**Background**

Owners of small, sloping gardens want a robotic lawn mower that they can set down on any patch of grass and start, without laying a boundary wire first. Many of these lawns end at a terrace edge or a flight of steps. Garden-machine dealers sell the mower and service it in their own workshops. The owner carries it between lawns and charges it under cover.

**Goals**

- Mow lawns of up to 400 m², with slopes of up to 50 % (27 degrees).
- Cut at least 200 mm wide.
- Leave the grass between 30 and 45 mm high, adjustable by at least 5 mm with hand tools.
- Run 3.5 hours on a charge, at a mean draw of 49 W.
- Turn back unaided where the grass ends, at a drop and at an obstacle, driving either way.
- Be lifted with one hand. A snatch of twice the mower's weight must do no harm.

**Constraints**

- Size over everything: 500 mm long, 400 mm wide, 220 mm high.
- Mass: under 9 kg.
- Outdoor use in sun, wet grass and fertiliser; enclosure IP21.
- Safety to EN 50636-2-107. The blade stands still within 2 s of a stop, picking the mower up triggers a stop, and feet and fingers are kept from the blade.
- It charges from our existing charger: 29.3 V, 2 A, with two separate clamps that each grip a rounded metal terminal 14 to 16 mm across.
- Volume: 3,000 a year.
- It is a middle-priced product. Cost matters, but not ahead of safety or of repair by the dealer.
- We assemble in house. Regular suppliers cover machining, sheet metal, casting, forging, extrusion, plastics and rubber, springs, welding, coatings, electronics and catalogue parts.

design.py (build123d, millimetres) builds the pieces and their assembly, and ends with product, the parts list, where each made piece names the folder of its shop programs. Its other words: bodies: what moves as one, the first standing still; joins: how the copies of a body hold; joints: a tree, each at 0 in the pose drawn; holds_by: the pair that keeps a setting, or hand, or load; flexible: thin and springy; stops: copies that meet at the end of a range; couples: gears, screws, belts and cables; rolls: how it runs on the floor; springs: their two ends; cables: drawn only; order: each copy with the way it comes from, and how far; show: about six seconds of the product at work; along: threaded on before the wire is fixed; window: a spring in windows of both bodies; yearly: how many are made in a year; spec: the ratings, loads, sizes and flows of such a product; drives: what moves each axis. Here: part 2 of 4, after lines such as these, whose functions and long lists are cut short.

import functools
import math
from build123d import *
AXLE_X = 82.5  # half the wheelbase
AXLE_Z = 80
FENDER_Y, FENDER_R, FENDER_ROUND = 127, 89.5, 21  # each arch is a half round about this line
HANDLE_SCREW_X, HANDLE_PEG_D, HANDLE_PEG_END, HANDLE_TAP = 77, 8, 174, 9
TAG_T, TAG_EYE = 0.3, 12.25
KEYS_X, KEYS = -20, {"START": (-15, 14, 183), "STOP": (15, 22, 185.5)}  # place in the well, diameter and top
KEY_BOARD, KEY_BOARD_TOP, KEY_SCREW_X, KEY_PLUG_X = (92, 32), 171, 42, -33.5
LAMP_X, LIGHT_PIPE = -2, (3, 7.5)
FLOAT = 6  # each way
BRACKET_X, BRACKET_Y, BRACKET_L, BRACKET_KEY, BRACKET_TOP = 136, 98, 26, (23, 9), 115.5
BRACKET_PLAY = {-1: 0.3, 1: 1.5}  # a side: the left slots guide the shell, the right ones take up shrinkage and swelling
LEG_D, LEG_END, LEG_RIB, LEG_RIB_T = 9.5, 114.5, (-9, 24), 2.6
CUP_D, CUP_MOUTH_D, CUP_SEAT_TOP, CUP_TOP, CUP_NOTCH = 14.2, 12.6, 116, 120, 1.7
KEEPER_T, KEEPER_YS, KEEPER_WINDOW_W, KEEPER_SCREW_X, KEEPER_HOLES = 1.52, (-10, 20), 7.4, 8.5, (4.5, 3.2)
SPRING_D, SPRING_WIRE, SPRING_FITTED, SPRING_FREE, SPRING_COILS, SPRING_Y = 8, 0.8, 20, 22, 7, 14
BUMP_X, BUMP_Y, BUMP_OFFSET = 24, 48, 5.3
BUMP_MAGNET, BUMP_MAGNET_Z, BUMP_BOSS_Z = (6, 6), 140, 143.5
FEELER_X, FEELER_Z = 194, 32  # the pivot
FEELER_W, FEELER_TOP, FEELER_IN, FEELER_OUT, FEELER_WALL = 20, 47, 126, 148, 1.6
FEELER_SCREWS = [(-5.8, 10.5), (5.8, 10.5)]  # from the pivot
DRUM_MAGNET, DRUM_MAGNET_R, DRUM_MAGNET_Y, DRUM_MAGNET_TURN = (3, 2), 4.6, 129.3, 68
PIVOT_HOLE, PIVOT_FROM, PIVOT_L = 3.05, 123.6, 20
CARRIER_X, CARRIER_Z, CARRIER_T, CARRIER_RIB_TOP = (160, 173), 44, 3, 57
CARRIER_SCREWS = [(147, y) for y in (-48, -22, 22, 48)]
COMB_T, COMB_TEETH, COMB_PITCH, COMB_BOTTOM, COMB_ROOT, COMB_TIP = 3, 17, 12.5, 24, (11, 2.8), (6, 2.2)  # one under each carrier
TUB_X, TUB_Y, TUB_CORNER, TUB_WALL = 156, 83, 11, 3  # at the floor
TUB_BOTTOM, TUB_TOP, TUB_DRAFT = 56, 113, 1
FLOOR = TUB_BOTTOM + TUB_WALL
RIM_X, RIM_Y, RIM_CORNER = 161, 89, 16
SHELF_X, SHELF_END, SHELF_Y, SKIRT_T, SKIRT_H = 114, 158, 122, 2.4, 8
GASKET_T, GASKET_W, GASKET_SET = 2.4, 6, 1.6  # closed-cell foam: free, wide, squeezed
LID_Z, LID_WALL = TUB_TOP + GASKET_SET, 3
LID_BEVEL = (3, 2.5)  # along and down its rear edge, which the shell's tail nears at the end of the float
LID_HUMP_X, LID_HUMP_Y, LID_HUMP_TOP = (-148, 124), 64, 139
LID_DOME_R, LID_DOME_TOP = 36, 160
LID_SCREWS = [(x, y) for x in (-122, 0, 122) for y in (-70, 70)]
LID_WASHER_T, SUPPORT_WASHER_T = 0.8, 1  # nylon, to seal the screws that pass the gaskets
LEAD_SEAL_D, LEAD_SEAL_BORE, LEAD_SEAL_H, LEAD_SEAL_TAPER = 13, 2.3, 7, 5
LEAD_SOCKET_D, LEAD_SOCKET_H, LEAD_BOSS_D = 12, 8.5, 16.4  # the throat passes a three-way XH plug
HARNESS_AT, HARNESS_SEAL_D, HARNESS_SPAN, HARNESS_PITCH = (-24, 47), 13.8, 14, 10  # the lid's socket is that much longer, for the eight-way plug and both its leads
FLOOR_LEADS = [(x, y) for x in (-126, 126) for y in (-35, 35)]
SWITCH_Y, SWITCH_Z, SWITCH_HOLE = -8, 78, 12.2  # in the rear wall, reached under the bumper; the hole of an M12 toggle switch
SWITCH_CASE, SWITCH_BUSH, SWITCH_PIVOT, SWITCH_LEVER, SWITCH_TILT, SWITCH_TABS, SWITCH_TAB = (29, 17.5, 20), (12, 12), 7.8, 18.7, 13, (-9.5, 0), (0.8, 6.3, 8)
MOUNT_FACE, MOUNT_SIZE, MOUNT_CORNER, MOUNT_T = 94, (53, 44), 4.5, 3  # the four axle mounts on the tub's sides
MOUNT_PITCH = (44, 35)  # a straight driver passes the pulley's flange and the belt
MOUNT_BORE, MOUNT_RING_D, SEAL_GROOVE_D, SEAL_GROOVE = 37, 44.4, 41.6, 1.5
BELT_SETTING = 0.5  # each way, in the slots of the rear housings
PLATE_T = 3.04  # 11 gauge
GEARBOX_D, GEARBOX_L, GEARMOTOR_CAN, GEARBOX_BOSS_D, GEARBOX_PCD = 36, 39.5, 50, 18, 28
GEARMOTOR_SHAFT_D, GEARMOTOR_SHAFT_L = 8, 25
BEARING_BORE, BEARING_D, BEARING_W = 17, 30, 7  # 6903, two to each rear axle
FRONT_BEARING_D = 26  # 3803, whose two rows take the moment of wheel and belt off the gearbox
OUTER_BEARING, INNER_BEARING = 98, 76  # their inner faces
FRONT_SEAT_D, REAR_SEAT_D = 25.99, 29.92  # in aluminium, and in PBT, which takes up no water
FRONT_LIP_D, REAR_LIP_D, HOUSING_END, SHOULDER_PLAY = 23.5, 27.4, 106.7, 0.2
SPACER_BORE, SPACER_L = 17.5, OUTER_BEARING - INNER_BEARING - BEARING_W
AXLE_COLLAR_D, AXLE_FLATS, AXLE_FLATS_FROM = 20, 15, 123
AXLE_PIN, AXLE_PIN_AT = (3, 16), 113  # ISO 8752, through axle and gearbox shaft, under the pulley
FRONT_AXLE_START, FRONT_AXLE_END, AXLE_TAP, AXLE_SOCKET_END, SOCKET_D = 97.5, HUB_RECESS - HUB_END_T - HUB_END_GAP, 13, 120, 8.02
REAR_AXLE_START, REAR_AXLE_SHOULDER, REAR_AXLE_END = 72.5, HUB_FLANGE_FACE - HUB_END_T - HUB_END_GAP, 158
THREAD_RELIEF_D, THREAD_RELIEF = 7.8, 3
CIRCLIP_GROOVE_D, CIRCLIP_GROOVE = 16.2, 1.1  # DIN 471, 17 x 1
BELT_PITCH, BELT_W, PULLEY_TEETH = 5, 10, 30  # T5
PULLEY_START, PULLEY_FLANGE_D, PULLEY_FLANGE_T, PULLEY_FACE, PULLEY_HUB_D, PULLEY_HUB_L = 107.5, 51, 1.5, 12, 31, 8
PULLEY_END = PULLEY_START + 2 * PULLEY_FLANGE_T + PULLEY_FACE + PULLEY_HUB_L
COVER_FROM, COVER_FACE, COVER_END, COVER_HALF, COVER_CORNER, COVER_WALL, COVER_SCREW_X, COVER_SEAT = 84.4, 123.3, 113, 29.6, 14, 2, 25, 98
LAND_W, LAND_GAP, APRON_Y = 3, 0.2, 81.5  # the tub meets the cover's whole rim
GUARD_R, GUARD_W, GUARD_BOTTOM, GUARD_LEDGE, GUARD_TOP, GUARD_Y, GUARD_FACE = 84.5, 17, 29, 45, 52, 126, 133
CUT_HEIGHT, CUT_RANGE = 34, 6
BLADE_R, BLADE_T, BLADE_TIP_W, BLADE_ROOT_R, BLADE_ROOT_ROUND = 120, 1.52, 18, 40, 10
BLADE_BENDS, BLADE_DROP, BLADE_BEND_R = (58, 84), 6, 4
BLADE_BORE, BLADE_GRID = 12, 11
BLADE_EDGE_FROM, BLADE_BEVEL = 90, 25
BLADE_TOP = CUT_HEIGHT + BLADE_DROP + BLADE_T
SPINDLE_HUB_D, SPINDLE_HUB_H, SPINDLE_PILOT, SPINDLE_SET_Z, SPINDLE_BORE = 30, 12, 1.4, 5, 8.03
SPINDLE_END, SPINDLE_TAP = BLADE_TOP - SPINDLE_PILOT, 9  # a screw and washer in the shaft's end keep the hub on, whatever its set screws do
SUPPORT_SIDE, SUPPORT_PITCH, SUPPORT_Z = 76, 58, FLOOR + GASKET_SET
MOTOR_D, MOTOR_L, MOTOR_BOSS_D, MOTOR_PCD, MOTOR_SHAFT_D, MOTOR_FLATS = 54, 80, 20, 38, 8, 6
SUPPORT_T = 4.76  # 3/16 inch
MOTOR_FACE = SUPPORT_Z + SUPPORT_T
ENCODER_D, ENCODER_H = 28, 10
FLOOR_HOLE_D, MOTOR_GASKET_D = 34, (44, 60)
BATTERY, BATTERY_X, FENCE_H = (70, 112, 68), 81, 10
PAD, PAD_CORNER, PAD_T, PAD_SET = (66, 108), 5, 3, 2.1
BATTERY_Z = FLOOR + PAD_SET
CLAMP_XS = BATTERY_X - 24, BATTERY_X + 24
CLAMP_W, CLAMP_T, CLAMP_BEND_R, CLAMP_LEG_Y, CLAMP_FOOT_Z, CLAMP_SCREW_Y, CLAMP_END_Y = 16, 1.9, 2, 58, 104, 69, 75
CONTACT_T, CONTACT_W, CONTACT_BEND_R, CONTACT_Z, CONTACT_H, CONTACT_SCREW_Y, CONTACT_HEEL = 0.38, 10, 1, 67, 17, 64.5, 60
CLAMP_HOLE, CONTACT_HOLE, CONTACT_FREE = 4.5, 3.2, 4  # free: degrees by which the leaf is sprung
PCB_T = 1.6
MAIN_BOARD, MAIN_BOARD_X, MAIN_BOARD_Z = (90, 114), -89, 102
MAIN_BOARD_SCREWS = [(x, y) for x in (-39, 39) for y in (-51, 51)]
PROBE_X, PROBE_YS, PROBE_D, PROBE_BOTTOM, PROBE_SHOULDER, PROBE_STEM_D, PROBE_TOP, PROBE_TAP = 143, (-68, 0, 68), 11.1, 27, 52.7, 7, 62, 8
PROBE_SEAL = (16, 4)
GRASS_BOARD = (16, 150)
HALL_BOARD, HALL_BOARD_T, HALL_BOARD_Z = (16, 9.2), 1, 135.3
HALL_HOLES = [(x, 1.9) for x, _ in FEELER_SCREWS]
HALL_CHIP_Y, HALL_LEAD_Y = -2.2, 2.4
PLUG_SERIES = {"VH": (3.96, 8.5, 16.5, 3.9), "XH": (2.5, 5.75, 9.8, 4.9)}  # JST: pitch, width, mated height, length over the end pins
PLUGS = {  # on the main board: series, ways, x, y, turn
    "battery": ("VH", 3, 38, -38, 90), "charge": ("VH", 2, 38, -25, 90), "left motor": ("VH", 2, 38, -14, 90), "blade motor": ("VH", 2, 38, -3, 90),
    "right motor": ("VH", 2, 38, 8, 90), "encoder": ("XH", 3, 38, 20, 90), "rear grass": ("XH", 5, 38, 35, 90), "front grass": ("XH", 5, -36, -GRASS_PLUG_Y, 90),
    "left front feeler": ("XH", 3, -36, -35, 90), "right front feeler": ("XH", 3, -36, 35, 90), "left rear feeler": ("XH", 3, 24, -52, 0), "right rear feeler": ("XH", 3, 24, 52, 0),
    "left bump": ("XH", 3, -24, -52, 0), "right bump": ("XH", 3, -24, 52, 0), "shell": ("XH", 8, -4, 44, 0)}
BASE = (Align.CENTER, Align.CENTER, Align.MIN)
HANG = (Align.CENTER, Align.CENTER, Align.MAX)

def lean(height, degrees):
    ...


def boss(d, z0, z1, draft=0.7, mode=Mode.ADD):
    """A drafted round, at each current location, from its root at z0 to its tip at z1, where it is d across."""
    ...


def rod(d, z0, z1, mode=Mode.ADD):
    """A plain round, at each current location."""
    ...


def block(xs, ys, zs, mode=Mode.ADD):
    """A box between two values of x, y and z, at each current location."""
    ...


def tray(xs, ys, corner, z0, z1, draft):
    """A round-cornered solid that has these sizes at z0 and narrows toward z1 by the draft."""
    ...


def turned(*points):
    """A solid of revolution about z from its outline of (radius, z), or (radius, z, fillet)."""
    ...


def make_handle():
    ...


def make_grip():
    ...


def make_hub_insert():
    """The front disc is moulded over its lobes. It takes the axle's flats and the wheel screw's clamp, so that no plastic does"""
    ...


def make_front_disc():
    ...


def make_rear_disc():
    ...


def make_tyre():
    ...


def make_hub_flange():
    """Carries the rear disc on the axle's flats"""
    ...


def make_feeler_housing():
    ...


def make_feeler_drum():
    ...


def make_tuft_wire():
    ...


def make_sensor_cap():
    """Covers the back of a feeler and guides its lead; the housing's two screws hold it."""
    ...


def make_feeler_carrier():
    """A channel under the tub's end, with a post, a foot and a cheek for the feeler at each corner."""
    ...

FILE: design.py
def make_guard_comb():
    """Lets grass through and keeps fingers and toes from the blade; one hangs under each carrier, and the same screws hold both"""
    low, end = CARRIER_Z - COMB_T, COMB_PITCH * (COMB_TEETH - 1) / 2 + 4
    with BuildPart() as tooth:
        for z, size in ((low, COMB_ROOT), (COMB_BOTTOM, COMB_TIP)):
            with BuildSketch(Plane.XY.offset(z)):
                RectangleRounded(*size, 0.8)
        loft(ruled=True)
    with BuildPart() as comb:
        add(tray(CARRIER_X, (-end, end), 2, CARRIER_Z, low, 2))
        for x, y in CARRIER_SCREWS:
            add(tray((x - 6, CARRIER_X[0] + 3), (y - 6, y + 6), 2, CARRIER_Z, low, 2))
        with Locations((sum(CARRIER_X) / 2, 0)), GridLocations(0, COMB_PITCH, 1, COMB_TEETH):
            add(tooth.part)
        with Locations(*CARRIER_SCREWS):
            rod(3.9, low, CARRIER_Z, Mode.SUBTRACT)
    return comb.part


# ---------------------------------------------------------------- chassis

LEFT, RIGHT = Rot(90, 0, 0), Rot(0, 0, 180) * Rot(90, 0, 0)  # turn an axle's z outward
SIDES = (LEFT, RIGHT)
FRONT_AXLES = [Pos(-AXLE_X, 0, AXLE_Z) * side for side in SIDES]
REAR_AXLES = [Pos(AXLE_X, 0, AXLE_Z) * side for side in SIDES]
COVERS = [Pos(0, 0, AXLE_Z) * side for side in SIDES]
CORNERS = [(x, y) for x in (-1, 1) for y in (-1, 1)]
MOUNT_SCREWS = [(x * MOUNT_PITCH[0] / 2, y * MOUNT_PITCH[1] / 2) for x, y in CORNERS]
SUPPORT_SCREWS = [(x * SUPPORT_PITCH / 2, y * SUPPORT_PITCH / 2) for x in (-1, 1) for y in (-1, 1)]
PROBES = [(x, y) for x in (-PROBE_X, PROBE_X) for y in PROBE_YS]
CARRIER_BOSSES = [(way * x, y) for way in (-1, 1) for x, y in CARRIER_SCREWS]
BRACKETS = [Pos(x * BRACKET_X, y * BRACKET_Y) * Rot(0, 0, 90 - 90 * y) for x, y in CORNERS]  # their y points outward
SPRING_Z, KEEPER_TOP = TUB_TOP - TUB_WALL / 2, TUB_TOP - TUB_WALL - 0.3
SPRING_ENDS = [Pos(way * SPRING_FITTED / 2, SPRING_Y, SPRING_Z) for way in (-1, 1)]
KEEPER_SCREWS = [(-KEEPER_SCREW_X, 0), (KEEPER_SCREW_X, 0)]
CLAMP_SCREWS = [(x, y) for x in CLAMP_XS for y in (-CLAMP_SCREW_Y, CLAMP_SCREW_Y)]
FLOOR_SOCKETS = [Pos(x, y, TUB_BOTTOM + LEAD_SOCKET_H) for x, y in FLOOR_LEADS]
LID_SOCKET = Pos(*HARNESS_AT, LID_HUMP_TOP - LEAD_SOCKET_H) * Rot(180, 0, 0)
SWITCH = Pos(TUB_X - TUB_WALL + lean(SWITCH_Z - FLOOR, TUB_DRAFT), SWITCH_Y, SWITCH_Z) * Rot(0, 90 + TUB_DRAFT, 0) * Rot(0, 0, 90)  # square to the wall's inner face
BUMP_SEATS = [Pos(BUMP_X, way * BUMP_Y, HALL_BOARD_Z) * Rot(0, 0, 90 * way) * Pos(0, -HALL_CHIP_Y) for way in (-1, 1)]  # the tops of both boards
TUB_POSTS = [
    (LID_SCREWS, LID_Z, 7.5),
    ([(MAIN_BOARD_X + x, y) for x, y in MAIN_BOARD_SCREWS], MAIN_BOARD_Z, 7),
    (CLAMP_SCREWS, CLAMP_FOOT_Z, 7.5)]


def tub_body(inset, top=TUB_TOP):
    body = tray((inset - TUB_X, TUB_X - inset), (inset - TUB_Y, TUB_Y - inset), TUB_CORNER - inset, TUB_BOTTOM + inset, top, -TUB_DRAFT)
    return body.fillet(3 - inset * 0.6, body.edges().group_by(Axis.Z)[0])


def lead_cone(d, height, span=0, taper=LEAD_SEAL_TAPER):
    """Narrows downward; with a span it is oval."""
    with BuildPart() as cone:
        for z, across in ((0, d), (-height, d - 2 * lean(height, taper))):
            with BuildSketch(Plane.XY.offset(z)):
                SlotCenterToCenter(span, across) if span else Circle(across / 2)
        loft(ruled=True)
    return cone.part


def make_lead_seal():
    """Wedged into its socket from inside, it seals and grips a lead, and a pull from outside tightens it.
    It is slit along one side with a knife to take the lead, which is not drawn"""
    with BuildPart() as seal:
        add(lead_cone(LEAD_SEAL_D, LEAD_SEAL_H))
        rod(LEAD_SEAL_BORE, 0, -LEAD_SEAL_H, Mode.SUBTRACT)
    return seal.part


def make_harness_seal():
    """As the lead seal, for both leads of the shell's harness, and slit to each."""
    with BuildPart() as seal:
        add(lead_cone(HARNESS_SEAL_D, LEAD_SEAL_H, HARNESS_SPAN))
        with GridLocations(HARNESS_PITCH, 0, 2, 1):
            rod(LEAD_SEAL_BORE, 0, -LEAD_SEAL_H, Mode.SUBTRACT)
    return seal.part


def cover_lands():
    """On each side a land meets the belt cover's rim; under the floor it hangs on as an apron, which shuts the belt off from the blade."""
    x, h, face = COVER_END, COVER_HALF, COVER_FROM - LAND_GAP
    with BuildPart() as lands:
        with Locations(*COVERS):
            add(tray((-x, x), (-h, h + 1), COVER_CORNER, APRON_Y, face, 0))
            add(tray((LAND_W - x, x - LAND_W), (FLOOR - AXLE_Z, h - LAND_W), COVER_CORNER - LAND_W, APRON_Y, face, 0), mode=Mode.SUBTRACT)
        add(tray((-TUB_X, TUB_X), (-APRON_Y, APRON_Y), 1, FLOOR, TUB_BOTTOM - 10, -TUB_DRAFT), mode=Mode.SUBTRACT)
    return lands.part


@functools.cache
def tub_moulding():
    shelf, wall, (bx, by, _) = TUB_TOP - TUB_WALL, TUB_Y - 1.5, BATTERY
    with BuildPart() as tub:
        add(tub_body(0))
        with BuildSketch(Plane.XY.offset(shelf)):
            RectangleRounded(2 * RIM_X, 2 * RIM_Y, RIM_CORNER)
            with GridLocations(SHELF_X + SHELF_END, 0, 2, 1):
                RectangleRounded(SHELF_END - SHELF_X, 2 * SHELF_Y, 3)
        extrude(amount=TUB_WALL)
        add(cover_lands())
        for x, y in CORNERS:  # a skirt stiffens each ear, from which the mower hangs when it is carried
            with BuildPart():
                for inset, corner, draft, mode in ((0, 3, 1, Mode.ADD), (SKIRT_T, 1, -1, Mode.SUBTRACT)):
                    add(tray((x * (SHELF_X + inset), x * (SHELF_END - inset)), (y * (TUB_Y - 9 + inset), y * (SHELF_Y - inset)), corner, shelf, shelf - SKIRT_H, draft), mode=mode)
        with Locations(*FRONT_AXLES, *REAR_AXLES):  # axle mounts
            boss(MOUNT_RING_D, wall, MOUNT_FACE, 1)
            with Locations(*MOUNT_SCREWS):
                boss(9.2, wall, MOUNT_FACE, 1)
        with Locations(*COVERS), Locations((-COVER_SCREW_X, 0), (COVER_SCREW_X, 0)):
            boss(7.5, wall, COVER_SEAT, 1)
        add(tub_body(TUB_WALL), mode=Mode.SUBTRACT)
        with Locations(*FRONT_AXLES, *REAR_AXLES):
            boss(MOUNT_BORE, MOUNT_FACE, TUB_Y - TUB_WALL - 1, 0.6, Mode.SUBTRACT)
            rod(SEAL_GROOVE_D, MOUNT_FACE - SEAL_GROOVE, MOUNT_FACE, Mode.SUBTRACT)
            with Locations(*MOUNT_SCREWS):
                rod(5, MOUNT_FACE - 6, MOUNT_FACE, Mode.SUBTRACT)  # for heat-set M4 inserts
                boss(4.3, MOUNT_FACE, MOUNT_FACE - 10.5, 0.6, Mode.SUBTRACT)
        with Locations(*COVERS), Locations((-COVER_SCREW_X, 0), (COVER_SCREW_X, 0)):
            boss(2.6, COVER_SEAT, COVER_SEAT - 14, 0.5, Mode.SUBTRACT)
        for place, (_, side) in zip(BRACKETS, CORNERS):  # slot of the bracket, and window of its spring
            with Locations(place * Pos(0, 0, SPRING_Z)):
                Box(BRACKET_KEY[0] + 2 * FLOAT, BRACKET_KEY[1] + 2 * BRACKET_PLAY[side], TUB_WALL, mode=Mode.SUBTRACT)
                with Locations((0, SPRING_Y)):
                    Box(SPRING_FITTED, SPRING_D + 2 * BRACKET_PLAY[side], TUB_WALL, mode=Mode.SUBTRACT)
        for gap, draft, mode in ((2.6, 1, Mode.ADD), (0.4, -1, Mode.SUBTRACT)):  # fence round the battery
            add(tray((BATTERY_X - bx / 2 - gap, BATTERY_X + bx / 2 + gap), (-by / 2 - gap, by / 2 + gap), 2.4 + gap, FLOOR, FLOOR + FENCE_H, draft), mode=mode)
        for places, top, d in TUB_POSTS:  # cored from below
            with Locations(*places):
                boss(d, FLOOR, top, 1.5)
                boss(2.6, top, top - 13.5, 0.5, Mode.SUBTRACT)
                boss(d - 3.6, TUB_BOTTOM, top - 16, 1.5, Mode.SUBTRACT)
        for x, y in LID_SCREWS:
            add(tray((x - 1.3, x + 1.3), (y + math.copysign(3.2, y), math.copysign(TUB_Y - 0.4, y)), 1, FLOOR, TUB_TOP - 6, 0.6))
        for way in (-1, 1):  # seats of the charging contacts
            with Locations((AXLE_X, way * CONTACT_SCREW_Y)):
                boss(7.5, FLOOR, CONTACT_Z, 1)
                boss(2.2, CONTACT_Z, TUB_BOTTOM + 1.2, 0.5, Mode.SUBTRACT)
            for x in (AXLE_X - CONTACT_W / 2 - 1.3, AXLE_X + CONTACT_W / 2 + 1.3):
                add(tray((x - 1.2, x + 1.2), (way * (CONTACT_HEEL + 1), way * (CONTACT_HEEL + 9)), 0.8, FLOOR, CONTACT_Z + 1.5, 0.7))
        with Locations(*PROBES):
            boss(12, FLOOR, PROBE_TOP, 2)
            boss(PROBE_STEM_D + 0.2, PROBE_TOP, TUB_BOTTOM, 1, Mode.SUBTRACT)
        with Locations(*CARRIER_BOSSES):
            boss(8, TUB_BOTTOM, CARRIER_Z + CARRIER_T, 1)
            boss(2.6, CARRIER_Z + CARRIER_T, FLOOR - 1.3, 0.5, Mode.SUBTRACT)
        with Locations(*SUPPORT_SCREWS):
            boss(11, FLOOR, SUPPORT_Z, 5)
            boss(5.4, SUPPORT_Z, TUB_BOTTOM, 1, Mode.SUBTRACT)
            boss(10.3, TUB_BOTTOM, TUB_BOTTOM + SUPPORT_WASHER_T, 5, Mode.SUBTRACT)
        rod(FLOOR_HOLE_D, TUB_BOTTOM, FLOOR, Mode.SUBTRACT)
        with Locations(*FLOOR_SOCKETS):
            boss(LEAD_BOSS_D, TUB_WALL - LEAD_SOCKET_H, 0, 1)
            add(lead_cone(LEAD_SOCKET_D, LEAD_SOCKET_H), mode=Mode.SUBTRACT)
    return tub.part


def make_tub():
    with BuildPart() as tub:
        add(tub_moulding())
        with Locations(SWITCH):
            rod(SWITCH_HOLE, -1, TUB_WALL + 1, Mode.SUBTRACT)
    return tub.part


def lid_body(inset):
    """The hump over board and battery, and the dome over the blade motor."""
    (x0, x1), y = LID_HUMP_X, LID_HUMP_Y - inset
    with BuildPart() as body:
        add(tray((x0 + inset, x1 - inset), (-y, y), 11 - inset, LID_Z, LID_HUMP_TOP - inset, 1.5))
        fillet(body.edges().group_by(Axis.Z)[-1], 5 - inset)
        r = LID_DOME_R - inset
        add(turned((0, LID_HUMP_TOP - 5), (r + 0.6, LID_HUMP_TOP - 5), (r, LID_DOME_TOP - inset, 5 - inset), (0, LID_DOME_TOP - inset)))
    return body.part


def make_lid():
    mouth_x, mouth_y = (size - TUB_WALL + lean(TUB_TOP - FLOOR, TUB_DRAFT) - 0.4 for size in (TUB_X, TUB_Y))
    with BuildPart() as lid:
        add(tray((-RIM_X, RIM_X), (-RIM_Y, RIM_Y), RIM_CORNER, LID_Z, LID_Z + LID_WALL, 1))
        with BuildSketch(Plane.XZ), Locations((RIM_X, LID_Z + LID_WALL)):
            Polygon((0, 0), (-LID_BEVEL[0], 0), (0, -LID_BEVEL[1]), align=None)
        extrude(amount=RIM_Y, both=True, mode=Mode.SUBTRACT)
        add(lid_body(0))
        add(tray((-mouth_x, mouth_x), (-mouth_y, mouth_y), TUB_CORNER - 2, LID_Z, LID_Z - 5, 2))  # lip that locates it
        add(tray((1.5 - mouth_x, mouth_x - 1.5), (1.5 - mouth_y, mouth_y - 1.5), TUB_CORNER - 3.5, LID_Z - 5, LID_Z, 2), mode=Mode.SUBTRACT)
        add(lid_body(LID_WALL), mode=Mode.SUBTRACT)
        with Locations(*BUMP_SEATS):  # each switch looks at its magnet through a thinned wall
            add(tray((-5.4, 5.4), (-4.6, 4), 1, 0, 2, 3), mode=Mode.SUBTRACT)
            with Locations(*HALL_HOLES):
                boss(4.6, 2.5, 0, 1)
                boss(4.6, 2.5, 7.4, 1)
                boss(1.65, 0, 6.2, 0.5, Mode.SUBTRACT)
        with Locations(*LID_SCREWS):
            rod(3.9, LID_Z, LID_Z + LID_WALL, Mode.SUBTRACT)
        with Locations(LID_SOCKET):
            add(lead_cone(LEAD_BOSS_D, LEAD_SOCKET_H - LID_WALL, HARNESS_SPAN, -1))
            add(lead_cone(LEAD_SOCKET_D, LEAD_SOCKET_H, HARNESS_SPAN), mode=Mode.SUBTRACT)
    return lid.part


def make_lid_gasket():
    with BuildPart() as gasket:
        with BuildSketch():
            RectangleRounded(2 * RIM_X - 1, 2 * RIM_Y - 1, RIM_CORNER)
            RectangleRounded(2 * (RIM_X - GASKET_W) - 1, 2 * (RIM_Y - GASKET_W) - 1, RIM_CORNER - GASKET_W, mode=Mode.SUBTRACT)
        extrude(amount=GASKET_T)
    return gasket.part


def make_spring_bracket():
    """Slides on the tub's ear, with its key in the slot and its hood over the spring. The cup leads the shell's leg in, and its notches clock it on the leg's rib."""
    l, r, hood = BRACKET_L / 2, CUP_D / 2, SPRING_D / 2 + 2.5
    key_l, key_w = (size / 2 for size in BRACKET_KEY)
    with BuildPart() as bracket:
        add(tray((-l, l), (-r - 0.4, SPRING_Y + hood), 2, TUB_TOP, BRACKET_TOP, 2))
        add(tray((-l, l), (SPRING_Y - hood, SPRING_Y + hood), 2, TUB_TOP, SPRING_Z + hood, 2))
        add(tray((-key_l, key_l), (-key_w, key_w), 0.8, TUB_TOP, KEEPER_TOP, 0.7))
        with BuildPart():
            boss(CUP_D, BRACKET_TOP, CUP_TOP, 1)
            add(tray((-l, l), (-CUP_NOTCH / 2, CUP_NOTCH / 2), 0.5, CUP_SEAT_TOP, CUP_TOP, -10), mode=Mode.SUBTRACT)
        add(turned((0, LEG_END), (LEG_D / 2 + 0.05, LEG_END), (LEG_D / 2 + 0.1, CUP_SEAT_TOP + 0.5), (CUP_MOUTH_D / 2, CUP_TOP), (0, CUP_TOP)), mode=Mode.SUBTRACT)
        boss(4.4, KEEPER_TOP, LEG_END, 1, Mode.SUBTRACT)
        with Locations(*KEEPER_SCREWS):
            boss(2.2, KEEPER_TOP, BRACKET_TOP, 0.5, Mode.SUBTRACT)
        with Locations(SPRING_ENDS[0] * Rot(0, 90, 0)):
            rod(SPRING_D + 0.6, 0, SPRING_FITTED, Mode.SUBTRACT)
    return bracket.part


def make_bracket_keeper():
    """Under the ear, it keeps bracket and spring on the tub when the shell is off, and bears the mower when it is carried."""
    with BuildPart() as keeper:
        with BuildSketch():
            with Locations((0, sum(KEEPER_YS) / 2)):
                RectangleRounded(BRACKET_L, KEEPER_YS[1] - KEEPER_YS[0], 2)
            with Locations((0, SPRING_Y)):
                RectangleRounded(SPRING_FITTED, KEEPER_WINDOW_W, 0.8, mode=Mode.SUBTRACT)
            Circle(KEEPER_HOLES[0] / 2, mode=Mode.SUBTRACT)
            with Locations(*KEEPER_SCREWS):
                Circle(KEEPER_HOLES[1] / 2, mode=Mode.SUBTRACT)
        extrude(amount=KEEPER_T)
    return keeper.part


def make_float_spring():
    with BuildPart() as spring:
        rod(SPRING_D, 0, SPRING_FITTED)
        rod(SPRING_D - 2 * SPRING_WIRE, 0, SPRING_FITTED, Mode.SUBTRACT)
    return spring.part


# ---------------------------------------------------------------- wheel drives


def plate_plan(size, corner, pilot, screws, hole):
    """A plate that takes a motor's pilot in its middle."""
    with BuildSketch() as plan:
        RectangleRounded(*size, corner)
        Circle(pilot / 2 + 0.15, mode=Mode.SUBTRACT)
        with Locations(*screws):
            Circle(hole / 2, mode=Mode.SUBTRACT)
    return plan.sketch


def drive_plate_plan():
    return plate_plan(MOUNT_SIZE, MOUNT_CORNER, GEARBOX_BOSS_D, MOUNT_SCREWS, 4.5)


def make_drive_plate():
    with BuildPart() as plate:
        extrude(drive_plate_plan(), amount=PLATE_T)
        with Locations((0, 0, PLATE_T)), PolarLocations(GEARBOX_PCD / 2, 4):
            CounterSinkHole(1.7, 3.36, PLATE_T, 90)
    return plate.part


def mount_flange(z, setting=0):
    with BuildPart() as flange:
        add(tray(*((-size / 2, size / 2) for size in MOUNT_SIZE), MOUNT_CORNER, z, z + MOUNT_T, 1.5))
        with BuildSketch(Plane.XY.offset(z)), Locations(*MOUNT_SCREWS):
            SlotCenterToCenter(2 * setting, 4.4) if setting else Circle(2.2)
        extrude(amount=MOUNT_T, mode=Mode.SUBTRACT)
    return flange.part


def make_front_housing(stock=0):
    """Holds the double-row bearing; stock is what the die leaves in the seat for boring, at its shoulder."""
    foot, seat, shoulder = MOUNT_FACE + PLATE_T, FRONT_SEAT_D / 2, OUTER_BEARING + BEARING_W
    mouth = seat - stock / 2
    with BuildPart() as housing:
        add(mount_flange(foot))
        add(turned((0, foot), (seat + 5, foot), (seat + 5, foot + MOUNT_T), (seat + 3.4, foot + MOUNT_T, 1), (seat + 3.2, HOUSING_END, 1.5), (0, HOUSING_END)))
        add(turned((0, foot), (seat + 0.6, foot), (mouth, foot + seat + 0.6 - mouth), (seat - stock, shoulder), (FRONT_LIP_D / 2, shoulder), (FRONT_LIP_D / 2 - 0.1, HOUSING_END), (0, HOUSING_END)), mode=Mode.SUBTRACT)
    return housing.part


def make_rear_housing(stock=0):
    """Two 6903 bearings carry the free axle; the plastic insulates it, for charging. Its slots set the belt's tension."""
    seat, lead_in = REAR_SEAT_D / 2 - stock, 0.5 + stock
    end, inner, shoulder = OUTER_BEARING + BEARING_W, INNER_BEARING + BEARING_W + SHOULDER_PLAY, REAR_LIP_D / 2
    with BuildPart() as housing:
        add(mount_flange(MOUNT_FACE, BELT_SETTING))
        add(turned((0, INNER_BEARING), (17.4, INNER_BEARING, 0.8), (17.7, MOUNT_FACE), (17.5, end, 0.8), (0, end)))
        add(turned(
            (0, INNER_BEARING), (seat + lead_in, INNER_BEARING), (seat, INNER_BEARING + lead_in), (seat, inner), (shoulder + 0.2, inner),
            (shoulder, OUTER_BEARING), (seat, OUTER_BEARING), (seat, end - lead_in), (seat + lead_in, end), (0, end)), mode=Mode.SUBTRACT)
    return housing.part


def make_bearing_spacer():
    """Stands between the inner rings of a rear axle, so that no fitting force passes through the balls."""
    return ring(SPACER_BORE, AXLE_COLLAR_D, SPACER_L)


SEAT_R, SLIP_R = BEARING_BORE / 2 + 0.006, BEARING_BORE / 2 - 0.02  # ground m5 in the bearings, a slip fit in the pulley
COLLAR = [(SEAT_R, OUTER_BEARING + BEARING_W), (AXLE_COLLAR_D / 2, OUTER_BEARING + BEARING_W), (AXLE_COLLAR_D / 2, PULLEY_START), (SLIP_R, PULLEY_START)]


def axle_flats(end):
    for way in (-1, 1):
        block((way * AXLE_FLATS / 2, way * BEARING_BORE), (-BEARING_BORE, BEARING_BORE), (AXLE_FLATS_FROM, end), Mode.SUBTRACT)


def make_front_axle():
    end, start, bore, tap = FRONT_AXLE_END, FRONT_AXLE_START, SOCKET_D / 2, FRONT_AXLE_END - AXLE_TAP
    with BuildPart() as axle:
        add(turned(
            (bore + 0.4, start), (SEAT_R - 0.5, start), (SEAT_R, start + 0.5), *COLLAR, (SLIP_R, end - 0.5), (SLIP_R - 0.5, end),
            (5, end), (5, tap), (4.25, tap), (4.25, tap - 4), (0, tap - 5.5), (0, AXLE_SOCKET_END + 2.4), (bore - 0.1, AXLE_SOCKET_END + 1), (bore - 0.1, AXLE_SOCKET_END), (bore, AXLE_SOCKET_END), (bore, start + 0.4)))  # M10
        axle_flats(end)
        with Locations(Location((0, 0, AXLE_PIN_AT), (0, 90, 0))):
            rod(AXLE_PIN[0], -BEARING_BORE, BEARING_BORE, Mode.SUBTRACT)
    return axle.part


def make_rear_axle():
    start, shoulder, groove, root = REAR_AXLE_START, REAR_AXLE_SHOULDER, INNER_BEARING - CIRCLIP_GROOVE, THREAD_RELIEF_D / 2
    with BuildPart() as axle:
        add(turned(
            (0, start), (1.5, start), (2, start + 0.5), (SEAT_R - 0.5, start + 0.5), (SEAT_R, start + 1), (SEAT_R, groove), (CIRCLIP_GROOVE_D / 2, groove), (CIRCLIP_GROOVE_D / 2, INNER_BEARING),
            (SEAT_R, INNER_BEARING), *COLLAR, (SLIP_R, shoulder - 0.5), (SLIP_R - 0.5, shoulder), (root, shoulder), (root, shoulder + THREAD_RELIEF), (5, shoulder + THREAD_RELIEF),
            (5, REAR_AXLE_END - 1.1), (root, REAR_AXLE_END), (0, REAR_AXLE_END)))  # M10
        axle_flats(shoulder)
    return axle.part


def guard_pad(reach=0):
    """The pad on the cover's lower wall behind the guard's ledge; its face leans the other way."""
    with BuildPart() as pad:
        for z, less in ((COVER_FACE - COVER_WALL, 0), (COVER_FROM, 0.5)):
            with BuildSketch(Plane.XY.offset(z)), Locations((0, 1.4 - COVER_HALF)):
                Rectangle(2 * (GUARD_W + less), 2.4 + reach - less, align=(Align.CENTER, Align.MAX))
        loft(ruled=True)
    return pad.part


def guard_wedge(inset, z0, z1, draft):
    """The room between the lower halves of both tyres, less inset; it has these sizes at z0 and narrows toward z1."""
    with BuildPart() as wedge:
        for z, gap in ((z0, inset), (z1, inset + lean(abs(z1 - z0), draft))):
            r = GUARD_R + gap
            (foot, low), (head, high) = ((AXLE_X - math.sqrt(r**2 - y**2), y) for y in (GUARD_BOTTOM - AXLE_Z + gap, GUARD_TOP - AXLE_Z - gap))
            with BuildSketch(Plane.XY.offset(z)):
                with BuildLine():
                    Line((-foot, low), (foot, low))
                    RadiusArc((foot, low), (head, high), r)
                    Line((head, high), (-head, high))
                    RadiusArc((-head, high), (-foot, low), r)
                make_face()
        loft(ruled=True)
    return wedge.part


def behind_guard():
    """The room under the guard's ledge, which the blade's tips pass."""
    ledge, z = GUARD_LEDGE - AXLE_Z, COVER_FACE - COVER_WALL
    with BuildPart() as room:
        with BuildSketch(Plane.YZ):
            Polygon((-AXLE_Z, z), (ledge, z), (ledge - 0.2, GUARD_Y), (-AXLE_Z, GUARD_Y), align=None)
        extrude(amount=GUARD_W + 1, both=True)
    return room.part


def make_belt_cover():
    x, h, t = COVER_END, COVER_HALF, COVER_WALL
    with BuildPart() as guard:  # a wedge with a rim and a middle rib, which keeps fingers from passing between the wheels
        add(guard_wedge(0, COVER_FACE - t, GUARD_FACE, 1))
        add(tray((-GUARD_W, GUARD_W), (GUARD_LEDGE - AXLE_Z - 1, t - h), 1, COVER_FACE - t, COVER_FACE, 2))
        add(behind_guard(), mode=Mode.SUBTRACT)
        with BuildPart(mode=Mode.SUBTRACT):
            add(guard_wedge(t, GUARD_FACE, GUARD_Y + t, 1))
            add(tray((-t / 2, t / 2), (-AXLE_Z, GUARD_LEDGE - AXLE_Z - t), 0.5, GUARD_Y + t, GUARD_FACE, 1), mode=Mode.SUBTRACT)
        with BuildPart(mode=Mode.SUBTRACT):  # over the ledge it is cored down to the cover's face
            add(guard_wedge(t, GUARD_FACE, COVER_FACE, 1))
            add(tray((-GUARD_W, GUARD_W), (GUARD_LEDGE - AXLE_Z + t - 0.3, 0), 1, GUARD_FACE, COVER_FACE, 1), mode=Mode.INTERSECT)
    with BuildPart() as cover:
        add(tray((-x, x), (-h, h), COVER_CORNER, COVER_FROM, COVER_FACE, 0.8))
        add(tray((t - x, x - t), (t - h, h - t), COVER_CORNER - t, COVER_FROM, COVER_FACE - t, 0.8), mode=Mode.SUBTRACT)
        with Locations((-AXLE_X, 0), (AXLE_X, 0)):
            rod(PULLEY_FLANGE_D + 2.4, COVER_FACE - t, COVER_FACE, Mode.SUBTRACT)
        with Locations((-COVER_SCREW_X, 0), (COVER_SCREW_X, 0)):
            boss(12.2, COVER_FACE, COVER_SEAT, 1)
            boss(8.4, COVER_FACE, COVER_SEAT + t, 1, Mode.SUBTRACT)
            rod(3.9, COVER_SEAT, COVER_SEAT + t, Mode.SUBTRACT)
        add(guard_pad())
        add(guard.part)
    return cover.part


def make_charge_contact():
    """A leaf that bears on the end of a rear axle; its y points outward."""
    t, r, face = CONTACT_T, CONTACT_BEND_R, REAR_AXLE_START
    with BuildPart() as leaf:
        with BuildSketch(Plane.YZ) as side:
            Polygon((CONTACT_HEEL, 0), (face, 0), (face, CONTACT_H), (face - t, CONTACT_H), (face - t, t), (CONTACT_HEEL, t), align=None)
            fillet(side.vertices().sort_by_distance((face - t, t, 0))[0], r)
            fillet(side.vertices().sort_by_distance((face, 0, 0))[0], r + t)
        extrude(amount=CONTACT_W / 2, both=True)
        with Locations((0, CONTACT_SCREW_Y)):
            rod(CONTACT_HOLE, 0, t, Mode.SUBTRACT)
    return leaf.part


# ---------------------------------------------------------------- blade spindle


def blade_plan(stretch=0.0):
    """The four-armed star; stretch lengthens each arm by what its two bends take."""
    root, half = BLADE_ROOT_R * math.sqrt(0.5), BLADE_TIP_W / 2
    tip = math.sqrt(BLADE_R**2 - half**2)
    width = lambda x: root + (half - root) * (x - root) / (tip - root)
    flank = [(BLADE_BENDS[0], width(BLADE_BENDS[0])), (BLADE_BENDS[1] + stretch, width(BLADE_BENDS[1]))] if stretch else []
    flank.append((tip + stretch, half))
    arm = [*((x, -y) for x, y in flank), *flank[::-1], (root, root)]
    with BuildSketch() as plan:
        Polygon(*(Vector(p).rotate(Axis.Z, 90 * k) for k in range(4) for p in arm), align=None)
        fillet(plan.vertices().sort_by_distance((0, 0, 0))[:4], BLADE_ROOT_ROUND)
        Circle(BLADE_BORE / 2 + 0.1, mode=Mode.SUBTRACT)
        with Locations(*((i * BLADE_GRID, j * BLADE_GRID) for i in (-1, 0, 1) for j in (-1, 0, 1) if i or j)):
            Circle(2.2, mode=Mode.SUBTRACT)
    return plan.sketch


def blade_edges(start=BLADE_EDGE_FROM):
    """The eight cutting edges, each with the metal on its left."""
    root, half = BLADE_ROOT_R * math.sqrt(0.5), BLADE_TIP_W / 2
    tip = math.sqrt(BLADE_R**2 - half**2)
    a, b = (Vector(x, -root - (half - root) * (x - root) / (tip - root)) for x in (start, BLADE_R + 4))
    pairs = [(a, b), (Vector(b.X, -b.Y), Vector(a.X, -a.Y))]
    return [[p.rotate(Axis.Z, 90 * k) for p in pair] for k in range(4) for pair in pairs]

def make_blade():
    """z = 0 is the underside of the tips."""
    (inner, outer), t = BLADE_BENDS, BLADE_T
    shift = lean(t, math.degrees(math.atan2(BLADE_DROP, outer - inner)) / 2)
    under = [(0, BLADE_DROP), (inner, BLADE_DROP), (outer, 0), (BLADE_R, 0)]
    over = [(BLADE_R, t), (outer + shift, t), (inner + shift, BLADE_DROP + t), (0, BLADE_DROP + t)]
    with BuildPart() as blade:
        with BuildSketch(*(Plane.XZ.rotated((0, 0, 90 * k)) for k in range(4))):
            Polygon(*under, *over, align=None)
        extrude(amount=BLADE_ROOT_R, both=True)
        extrude(blade_plan(), amount=BLADE_DROP + t, dir=(0, 0, 1), mode=Mode.INTERSECT)
        for a, b in blade_edges():
            along = (b - a).normalized()
            with BuildSketch(Plane(a, x_dir=along.rotate(Axis.Z, 90), z_dir=along)):
                Polygon((-1, -lean(1, BLADE_BEVEL)), (6, lean(6, BLADE_BEVEL)), (-1, lean(6, BLADE_BEVEL)), align=None)
            extrude(amount=(b - a).length, mode=Mode.SUBTRACT)
    return blade.part


def make_blade_hub():
    """z = 0 bears on the blade. Two set screws clamp it at any height along the shaft's flats."""
    r, pilot, bore, h = SPINDLE_HUB_D / 2, BLADE_BORE / 2, SPINDLE_BORE / 2, SPINDLE_HUB_H
    with BuildPart() as hub:
        add(turned((bore, -SPINDLE_PILOT), (pilot - 0.4, -SPINDLE_PILOT), (pilot, 0.4 - SPINDLE_PILOT), (pilot, 0), (r - 0.5, 0), (r, 0.5), (r, h - 0.5), (r - 0.5, h), (bore + 0.4, h), (bore, h - 0.4)))
        with PolarLocations(BLADE_GRID, 4):
            rod(4, 0, h, Mode.SUBTRACT)  # M4
        with Locations(Location((0, 0, SPINDLE_SET_Z), (0, 0, 45)) * Rot(0, 90, 0)):
            rod(5, -r, r, Mode.SUBTRACT)  # M5
    return hub.part


def motor_support_plan():
    return plate_plan((SUPPORT_SIDE, SUPPORT_SIDE), 9, MOTOR_BOSS_D, SUPPORT_SCREWS, 5.5)


def make_motor_support():
    with BuildPart() as support:
        extrude(motor_support_plan(), amount=SUPPORT_T)
        with Locations(Rot(180, 0, 0)), PolarLocations(MOTOR_PCD / 2, 4):
            CounterSinkHole(2.25, 4.48, SUPPORT_T, 90)
    return support.part


def ring(bore, outside, thickness):
    with BuildPart() as part:
        rod(outside, 0, thickness)
        rod(bore, 0, thickness, Mode.SUBTRACT)
    return part.part


def make_motor_gasket():
    return ring(*MOTOR_GASKET_D, GASKET_T)


# ---------------------------------------------------------------- battery, probes and boards


def make_battery_pad():
    with BuildPart() as pad:
        with BuildSketch():
            RectangleRounded(*PAD, PAD_CORNER)
        extrude(amount=PAD_T)
    return pad.part


CLAMP_RISE = BATTERY_Z + BATTERY[2] - CLAMP_FOOT_Z


def make_battery_clamp():
    t, r, leg = CLAMP_T, CLAMP_BEND_R, CLAMP_LEG_Y
    half = [(leg, CLAMP_RISE, r), (leg, 0, r + t), (CLAMP_END_Y, 0, 0), (CLAMP_END_Y, t, 0), (leg + t, t, r), (leg + t, CLAMP_RISE + t, r + t)]
    points = half + [(-y, z, k) for y, z, k in half[::-1]]
    with BuildPart() as clamp:
        with BuildSketch(Plane.YZ) as side:
            Polygon(*(p[:2] for p in points), align=None)
            for y, z, k in points:
                if k:
                    fillet(side.vertices().sort_by_distance((y, z, 0))[0], k)
        extrude(amount=CLAMP_W / 2, both=True)
        with Locations((0, -CLAMP_SCREW_Y), (0, CLAMP_SCREW_Y)):
            rod(CLAMP_HOLE, 0, t, Mode.SUBTRACT)
    return clamp.part


def make_grass_probe():
    r, stem, top, tap = PROBE_D / 2, PROBE_STEM_D / 2, PROBE_TOP, PROBE_TOP - PROBE_TAP
    with BuildPart() as probe:
        add(turned(
            (0, PROBE_BOTTOM), (r - 1, PROBE_BOTTOM), (r, PROBE_BOTTOM + 1), (r, PROBE_SHOULDER), (stem, PROBE_SHOULDER), (stem, top - 0.3), (stem - 0.3, top),
            (2, top), (2, tap), (1.65, tap), (1.65, tap - 2.5), (0, tap - 3.1)))  # M4
    return probe.part


def make_probe_seal():
    return ring(PROBE_STEM_D, *PROBE_SEAL)


def bare_board(size, corner, holes, d, thickness=PCB_T):
    with BuildPart() as board:
        with BuildSketch():
            RectangleRounded(*size, corner)
            with Locations(*holes):
                Circle(d / 2, mode=Mode.SUBTRACT)
        extrude(amount=thickness)
    return board.part


def make_main_board():
    with BuildPart() as board:
        add(bare_board(MAIN_BOARD, 3, MAIN_BOARD_SCREWS, 3.8))
        for series, ways, x, y, turn in PLUGS.values():
            if series == "VH":
                with Locations(Location((x, y), turn)), GridLocations(PLUG_SERIES[series][0], 0, ways, 1):
                    rod(1.7, 0, PCB_T, Mode.SUBTRACT)
    return board.part


def make_grass_board():
    return bare_board(GRASS_BOARD, 4, [(0, y) for y in PROBE_YS], 4.3)


def make_hall_board():
    return bare_board(HALL_BOARD, 1, HALL_HOLES, 2.4, HALL_BOARD_T)


def make_key_board():
    return bare_board(KEY_BOARD, 3, [(-KEY_SCREW_X, 0), (KEY_SCREW_X, 0)], 3.2)


# ---------------------------------------------------------------- bought units

TERMINAL_R, TERMINAL_H = 11.8, 6


def make_gearbox():
    r, back = GEARBOX_D / 2, -GEARBOX_L
    with BuildPart() as box:
        add(turned((0, back), (r - 0.4, back), (r, back + 0.4), (r, -0.4), (r - 0.4, 0), (GEARBOX_BOSS_D / 2, 0), (GEARBOX_BOSS_D / 2, 2.5), (GEARMOTOR_SHAFT_D / 2 + 0.1, 2.5), (GEARMOTOR_SHAFT_D / 2 + 0.1, -7), (0, -7)))
        with PolarLocations(GEARBOX_PCD / 2, 4):
            rod(3, -7, 0, Mode.SUBTRACT)  # M3
    return box.part


def make_gearmotor_can():
    r, end = GEARBOX_D / 2 - 0.1, -GEARBOX_L - GEARMOTOR_CAN
    with BuildPart() as can:
        add(turned((0, end - 2), (5.7, end - 2), (5.7, end), (r, end, 1), (r, -GEARBOX_L), (0, -GEARBOX_L)))
        with Locations((-TERMINAL_R, 0), (TERMINAL_R, 0)):
            block((-0.25, 0.25), (-1.6, 1.6), (end - TERMINAL_H, end + 1))
    return can.part


def make_gearmotor_shaft():
    r, end = GEARMOTOR_SHAFT_D / 2, GEARMOTOR_SHAFT_L
    with BuildPart() as shaft:
        add(turned((0, -7), (r, -7), (r, end - 0.4), (r - 0.4, end), (0, end)))
        with Locations(Location((0, 0, AXLE_PIN_AT - MOUNT_FACE), (0, 90, 0))):
            rod(AXLE_PIN[0], -r, r, Mode.SUBTRACT)
    return shaft.part


MOTOR_TERMINALS = [(-20, -5), (-20, 5)]


def make_blade_motor():
    r, bore = MOTOR_D / 2, MOTOR_SHAFT_D / 2 + 0.1
    with BuildPart() as motor:
        add(turned((bore, -2.5), (MOTOR_BOSS_D / 2, -2.5), (MOTOR_BOSS_D / 2, 0), (r, 0, 1), (r, MOTOR_L, 1), (0, MOTOR_L), (0, 12), (bore, 12)))
        with PolarLocations(MOTOR_PCD / 2, 4):
            rod(4, 0, 8, Mode.SUBTRACT)  # M4
        with Locations(*MOTOR_TERMINALS):
            block((-2, 2), (-0.4, 0.4), (MOTOR_L, MOTOR_L + TERMINAL_H))
    return motor.part


def make_blade_encoder():
    return turned((0, MOTOR_L), (ENCODER_D / 2, MOTOR_L), (ENCODER_D / 2, MOTOR_L + ENCODER_H, 1.5), (0, MOTOR_L + ENCODER_H))


def make_blade_shaft():
    r, end, low = MOTOR_SHAFT_D / 2, SPINDLE_END - MOTOR_FACE, BLADE_TOP + SPINDLE_SET_Z - 2.5 - MOTOR_FACE
    with BuildPart() as shaft:
        add(turned((0, end), (r - 0.4, end), (r, end + 0.4), (r, 12), (0, 12)))
        with PolarLocations(0, 2, 45):  # the ends of the flats stop the set screws
            block((MOTOR_FLATS / 2, 2 * r), (-r, r), (low, low + 5 + CUT_RANGE), Mode.SUBTRACT)
        rod(4, end, end + SPINDLE_TAP, Mode.SUBTRACT)  # M4
    return shaft.part


def make_battery():
    with BuildPart() as pack:
        Box(*BATTERY, align=BASE)
        fillet(pack.edges(), 4)
    return pack.part


def make_main_switch():
    """z = 0 seats behind the wall; the lever swings along x."""
    (d, high), deep = SWITCH_BUSH, SWITCH_CASE[2]
    with BuildPart() as switch:
        Box(*SWITCH_CASE, align=HANG)
        add(turned((0, 0), (d / 2, 0), (d / 2, high - 0.8), (d / 2 - 0.8, high), (0.37 * d, high), (0.37 * d, SWITCH_PIVOT - 0.4 * d), (0, SWITCH_PIVOT - 0.4 * d)))
        with Locations(*((x, 0, -deep) for x in SWITCH_TABS)):
            Box(*SWITCH_TAB, align=HANG)
    return switch.part


def make_switch_lever():
    with BuildPart() as lever:
        Sphere(0.36 * SWITCH_BUSH[0])
        add(turned((0, 0), (2, 0), (3, SWITCH_LEVER + 3, 2.8), (0, SWITCH_LEVER + 3)))
    return lever.part


def make_light_pipe():
    r, length = LIGHT_PIPE[0] / 2, LIGHT_PIPE[1]
    return turned((0, -length), (r - 0.3, -length), (r, 0.3 - length), (r, 0), (r + 0.5, 0), (r + 0.5, 1, 0.8), (0, 1))


PITCH_R = PULLEY_TEETH * BELT_PITCH / (2 * math.pi)
PULLEY_SCREWS = [(0, AXLE_FLATS / 2), (90, SLIP_R)]  # direction, and where the tip bears
PULLEY_SCREW_Z = PULLEY_END - PULLEY_HUB_L / 2


def make_pulley():
    tip, teeth, t = PITCH_R - 0.42, PULLEY_START + PULLEY_FLANGE_T, PULLEY_FLANGE_T
    groove = [(tip, -1.6), (tip - 1.95, -0.9), (tip - 1.95, 0.9), (tip, 1.6)]
    with BuildPart() as pulley:
        with BuildSketch(Plane.XY.offset(teeth)):
            Polygon(*(Vector(x - 0.05, y).rotate(Axis.Z, 360 * k / PULLEY_TEETH) for k in range(PULLEY_TEETH) for x, y in groove), align=None)
        extrude(amount=PULLEY_FACE)
        with Locations((0, 0, PULLEY_START), (0, 0, teeth + PULLEY_FACE)):
            rod(PULLEY_FLANGE_D, 0, t)
        rod(PULLEY_HUB_D, PULLEY_END - PULLEY_HUB_L, PULLEY_END)
        rod(BEARING_BORE, PULLEY_START, PULLEY_END, Mode.SUBTRACT)
        with Locations(*(Location((0, 0, PULLEY_SCREW_Z), (0, 0, turn)) * Rot(0, 90, 0) for turn, _ in PULLEY_SCREWS)):
            rod(5, 0, PULLEY_HUB_D, Mode.SUBTRACT)  # M5
    return pulley.part


def make_belt():
    run, bow_length = 2 * AXLE_X, math.pi * PITCH_R

    def point(s, out):
        """s along the pitch line, clockwise from the top of the first pulley."""
        way, s = (1, s) if s < run + bow_length else (-1, s - run - bow_length)
        turn = max(s - run, 0) / PITCH_R
        return way * (min(s, run) - AXLE_X + (PITCH_R + out) * math.sin(turn)), way * (PITCH_R + out) * math.cos(turn)

    tooth = [(-1.325, -0.45), (-0.888, -1.7), (0.888, -1.7), (1.325, -0.45)]
    count = round(2 * (run + bow_length) / BELT_PITCH)
    with BuildSketch() as back:
        SlotCenterToCenter(run, 2 * PITCH_R + 1)
    inside = Wire.make_polygon([point((k + 0.5) * BELT_PITCH + s, out) for k in range(count) for s, out in tooth])
    return extrude(Face(back.face().outer_wire(), [inside]), amount=BELT_W, dir=(0, 0, 1))


def make_plug(series, ways):
    """A shrouded JST header with its keyed plug in it."""
    pitch, width, height, ends = PLUG_SERIES[series]
    length = (ways - 1) * pitch + ends
    with BuildPart() as plug:
        Box(length, width, 0.7 * height, align=BASE)
        Box(length - 1, width - 1.6, height, align=BASE)
        with Locations((0, -0.8)):
            Box(length / 3, width - 1.6, height - 1, align=BASE)
    return plug.part


# ---------------------------------------------------------------- standard parts


def drive_socket(across, top, depth):
    with BuildPart() as key:
        with BuildSketch(Plane.XY.offset(top)):
            RegularPolygon(across / 2, 6, major_radius=False)
        extrude(amount=-depth)
    return key.part


def shank(d, length):
    tip = min(0.12 * d, 0.6)
    return [(0, -length), (d / 2 - tip, -length), (d / 2, tip - length)]


def make_button_screw(d, length):
    head, high, key = {4: (7.6, 2.2, 2.5), 5: (9.5, 2.75, 3), 10: (17.5, 5.5, 6)}[d]
    with BuildPart() as screw:
        with BuildSketch(Plane.XZ):
            with BuildLine():
                Polyline((0.2 * head + 0.4, high), (0, high), *shank(d, length), (d / 2, 0), (head / 2, 0), (head / 2, 0.15 * high))
                ThreePointArc((head / 2, 0.15 * high), (0.39 * head, 0.66 * high), (0.2 * head + 0.4, high))
            make_face()
        revolve(axis=Axis.Z)
        add(drive_socket(key, high, 0.6 * high), mode=Mode.SUBTRACT)
    return screw.part


def make_countersunk_screw(d, length):
    with BuildPart() as screw:
        add(turned(*shank(d, length), (d / 2, -0.62 * d), (1.12 * d, 0), (0, 0)))
        add(drive_socket(d / 2 + 0.5, 0, 0.44 * d), mode=Mode.SUBTRACT)
    return screw.part


def make_set_screw(d, length):
    with BuildPart() as screw:
        add(turned(*shank(d, length), (d / 2, 0), (0, 0)))
        add(drive_socket(d / 2, 0, 0.39 * length), mode=Mode.SUBTRACT)
    return screw.part


def make_tapping_screw(d, length):
    head, high = 0.95 * d, 0.83 * d
    with BuildPart() as screw:
        add(turned((0, -length), (0.1 * d, -length), (d / 2, 0.8 * d - length), (d / 2, 0), (head, 0), (head, high, 0.4 * high), (0, high)))
        with Locations((0, 0, high)), PolarLocations(0, 2, 0, 180):
            Box(d, 0.22 * d, 0.5 * high, align=HANG, mode=Mode.SUBTRACT)
    return screw.part


def hexagon(across, height):
    corner = across / math.sqrt(3)
    with BuildPart() as nut:
        add(drive_socket(across, height, height))
        edge = 0.8 * (corner - across / 2)
        add(turned((0, 0), (across / 2, 0), (corner + 0.01, edge), (corner + 0.01, height - edge), (across / 2, height), (0, height)), mode=Mode.INTERSECT)
    return nut.part


def make_dome_nut():
    with BuildPart() as nut:
        add(hexagon(16, 8))
        add(turned((0, 8), (7.6, 8), (7.6, 20, 7.3), (0, 20)))
        rod(10, 0, 12, Mode.SUBTRACT)
    return nut.part


def make_lock_nut():
    with BuildPart() as nut:
        add(hexagon(8, 4.7))
        add(turned((0, 4.7), (3.75, 4.7), (3.2, 6.2), (0, 6.2)))
        rod(5, 0, 6.2, Mode.SUBTRACT)
    return nut.part


def make_switch_nut():
    with BuildPart() as nut:
        add(hexagon(14, 2.5))
        rod(SWITCH_BUSH[0], 0, 2.5, Mode.SUBTRACT)
    return nut.part


def make_spring_pin():
    d, length = AXLE_PIN
    with BuildPart() as pin:
        add(make_pin(d, length, 0.3))
        rod(0.6 * d, 0, length, Mode.SUBTRACT)
        block((-0.2, 0.2), (0, d), (0, length), Mode.SUBTRACT)
    return pin.part


def make_insert():
    with BuildPart() as insert:
        rod(5, -6, 0)
        rod(4, -6, 0, Mode.SUBTRACT)
    return insert.part


def make_pin(d, length, edge):
    return turned((0, 0), (d / 2 - edge, 0), (d / 2, edge), (d / 2, length - edge), (d / 2 - edge, length), (0, length))


def make_o_ring():
    with BuildPart() as o_ring:
        Torus(MOUNT_BORE / 2 + 1, 1)
    return o_ring.part


def make_solder_tag():
    with BuildPart() as tag:
        with BuildSketch():
            Circle(3.5)
            with Locations((TAG_EYE / 2, 0)):
                SlotCenterToCenter(TAG_EYE, 3.5)
            Circle(2.15, mode=Mode.SUBTRACT)
            with Locations((TAG_EYE, 0)):
                Circle(0.8, mode=Mode.SUBTRACT)
        extrude(amount=TAG_T)
    return tag.part


def make_circlip():
    inner, lug, gap, wide, hole = CIRCLIP_GROOVE_D / 2, 3.8, 3.3, 3.4, 1.7
    across = (gap + wide) / 2
    with BuildPart() as clip:
        with BuildSketch():
            with Locations((0, 0.46)):
                Circle(inner + 1.84)
            with Locations((-across, -0.6 * inner), (across, -0.6 * inner)):
                Rectangle(wide, inner + lug, align=(Align.CENTER, Align.MAX))
            Circle(inner + lug, mode=Mode.INTERSECT)
            Circle(inner, mode=Mode.SUBTRACT)
            Rectangle(gap, inner + 2 * lug, align=(Align.CENTER, Align.MAX), mode=Mode.SUBTRACT)
            with Locations(*((x, -math.sqrt((inner + lug - hole) ** 2 - across**2)) for x in (-across, across))):
                Circle(hole / 2, mode=Mode.SUBTRACT)
        extrude(amount=1)
    return clip.part


# ---------------------------------------------------------------- assembly

FLIP = Rot(180, 0, 0)
AXLES = FRONT_AXLES + REAR_AXLES  # left front, right front, left rear, right rear
GEARMOTORS = [axle * Pos(0, 0, MOUNT_FACE) * Rot(0, 0, turn) for axle, turn in zip(FRONT_AXLES, (0, 90))]  # their terminals pass each other
FRONT_BEARINGS = [axle * Pos(0, 0, OUTER_BEARING) for axle in FRONT_AXLES]
BEARINGS = [axle * Pos(0, 0, z) for z in (OUTER_BEARING, INNER_BEARING) for axle in REAR_AXLES]
FEELERS = [Pos(x * FEELER_X, 0, FEELER_Z) * SIDES[y > 0] for x, y in CORNERS]
HALL_IN_FEELER = Pos(0, FEELER_SCREWS[0][1] - HALL_HOLES[0][1], FEELER_IN)
BUMP_BOARDS = [seat * Pos(0, 0, -HALL_BOARD_T) for seat in BUMP_SEATS]
GRASS_BOARDS = [Rot(0, 0, turn) * Pos(PROBE_X, 0, PROBE_TOP) for turn in (180, 0)]
MAIN_BOARD_TOP = MAIN_BOARD_Z + PCB_T
HANDLE_SCREWS = [(x * HANDLE_SCREW_X, y * FENDER_Y) for y in (-1, 1) for x in (-1, 1)]
HANDLE_WASHER = HANDLE_PEG_END - 1.2  # its underside
HANDLE_TAGS = [Pos(-HANDLE_SCREW_X, y * FENDER_Y, HANDLE_WASHER - TAG_T) * Rot(0, 0, -90 * y) for y in (-1, 1)]
KEY_PLUG = Pos(KEYS_X + KEY_PLUG_X, 0, KEY_BOARD_TOP - PCB_T) * FLIP * Rot(0, 0, 90)
KEEPER_Z = KEEPER_TOP - KEEPER_T


def polar(radius, count, turn=0):
    return [Rot(0, 0, turn + 360 * k / count) * Pos(radius, 0) for k in range(count)]


def plugs(series, ways):
    return [Pos(MAIN_BOARD_X + x, y, MAIN_BOARD_TOP) * Rot(0, 0, turn) for s, n, x, y, turn in PLUGS.values() if (s, n) == (series, ways)]


if __name__ == "__main__":
    handle, grip, bracket, spring, tyre = make_handle(), make_grip(), make_spring_bracket(), make_float_spring(), make_tyre()
    front_disc, rear_disc, hub_flange, cover = make_front_disc(), make_rear_disc(), make_hub_flange(), make_belt_cover()
    drive_plate, front_housing, rear_housing = make_drive_plate(), make_front_housing(), make_rear_housing()
    front_axle, rear_axle, contact = make_front_axle(), make_rear_axle(), make_charge_contact()
    carrier, comb, feeler_housing, cap, drum, wire = make_feeler_carrier(), make_guard_comb(), make_feeler_housing(), make_sensor_cap(), make_feeler_drum(), make_tuft_wire()
    probe, probe_seal, grass_board, hall_board = make_grass_probe(), make_probe_seal(), make_grass_board(), make_hall_board()
    gearbox, can, motor_shaft, pulley, belt = make_gearbox(), make_gearmotor_can(), make_gearmotor_shaft(), make_pulley(), make_belt()
    inner_ring, outer_ring = ring(BEARING_BORE, 21.2, BEARING_W), ring(21.4, BEARING_D, BEARING_W)
    front_inner_ring, front_outer_ring = ring(BEARING_BORE, 20.4, BEARING_W), ring(20.6, FRONT_BEARING_D, BEARING_W)
    hub_insert, spacer, keeper, spring_pin = make_hub_insert(), make_bearing_spacer(), make_bracket_keeper(), make_spring_pin()
    insert, o_ring, tag, circlip, dome_nut, lock_nut = make_insert(), make_o_ring(), make_solder_tag(), make_circlip(), make_dome_nut(), make_lock_nut()
    lead_seal, clamp, nylon4, nylon5 = make_lead_seal(), make_battery_clamp(), ring(4.3, 9, LID_WASHER_T), ring(5.3, 10, SUPPORT_WASHER_T)
    m4x8, m4x12, m5x16, m10x16 = (make_button_screw(*size) for size in ((4, 8), (4, 12), (5, 16), (10, 16)))
    sunk3x8, sunk4x10 = make_countersunk_screw(3, 8), make_countersunk_screw(4, 10)
    set5x6, set5x12 = make_set_screw(5, 6), make_set_screw(5, 12)
    tap35x16, tap35x13, tap29x9, tap29x6, tap22x19, tap22x6 = (make_tapping_screw(*size) for size in ((3.5, 16), (3.5, 13), (2.9, 9.5), (2.9, 6.5), (2.2, 19), (2.2, 6.5)))
    washer4x12, washer10, washer10x30 = ring(4.3, 12, 1), ring(10.5, 20, 2), ring(10.5, 30, 2.5)
    dowel, drum_magnet, bump_magnet = make_pin(3, PIVOT_L, 0.3), make_pin(*DRUM_MAGNET, 0.2), make_pin(*BUMP_MAGNET, 0.2)
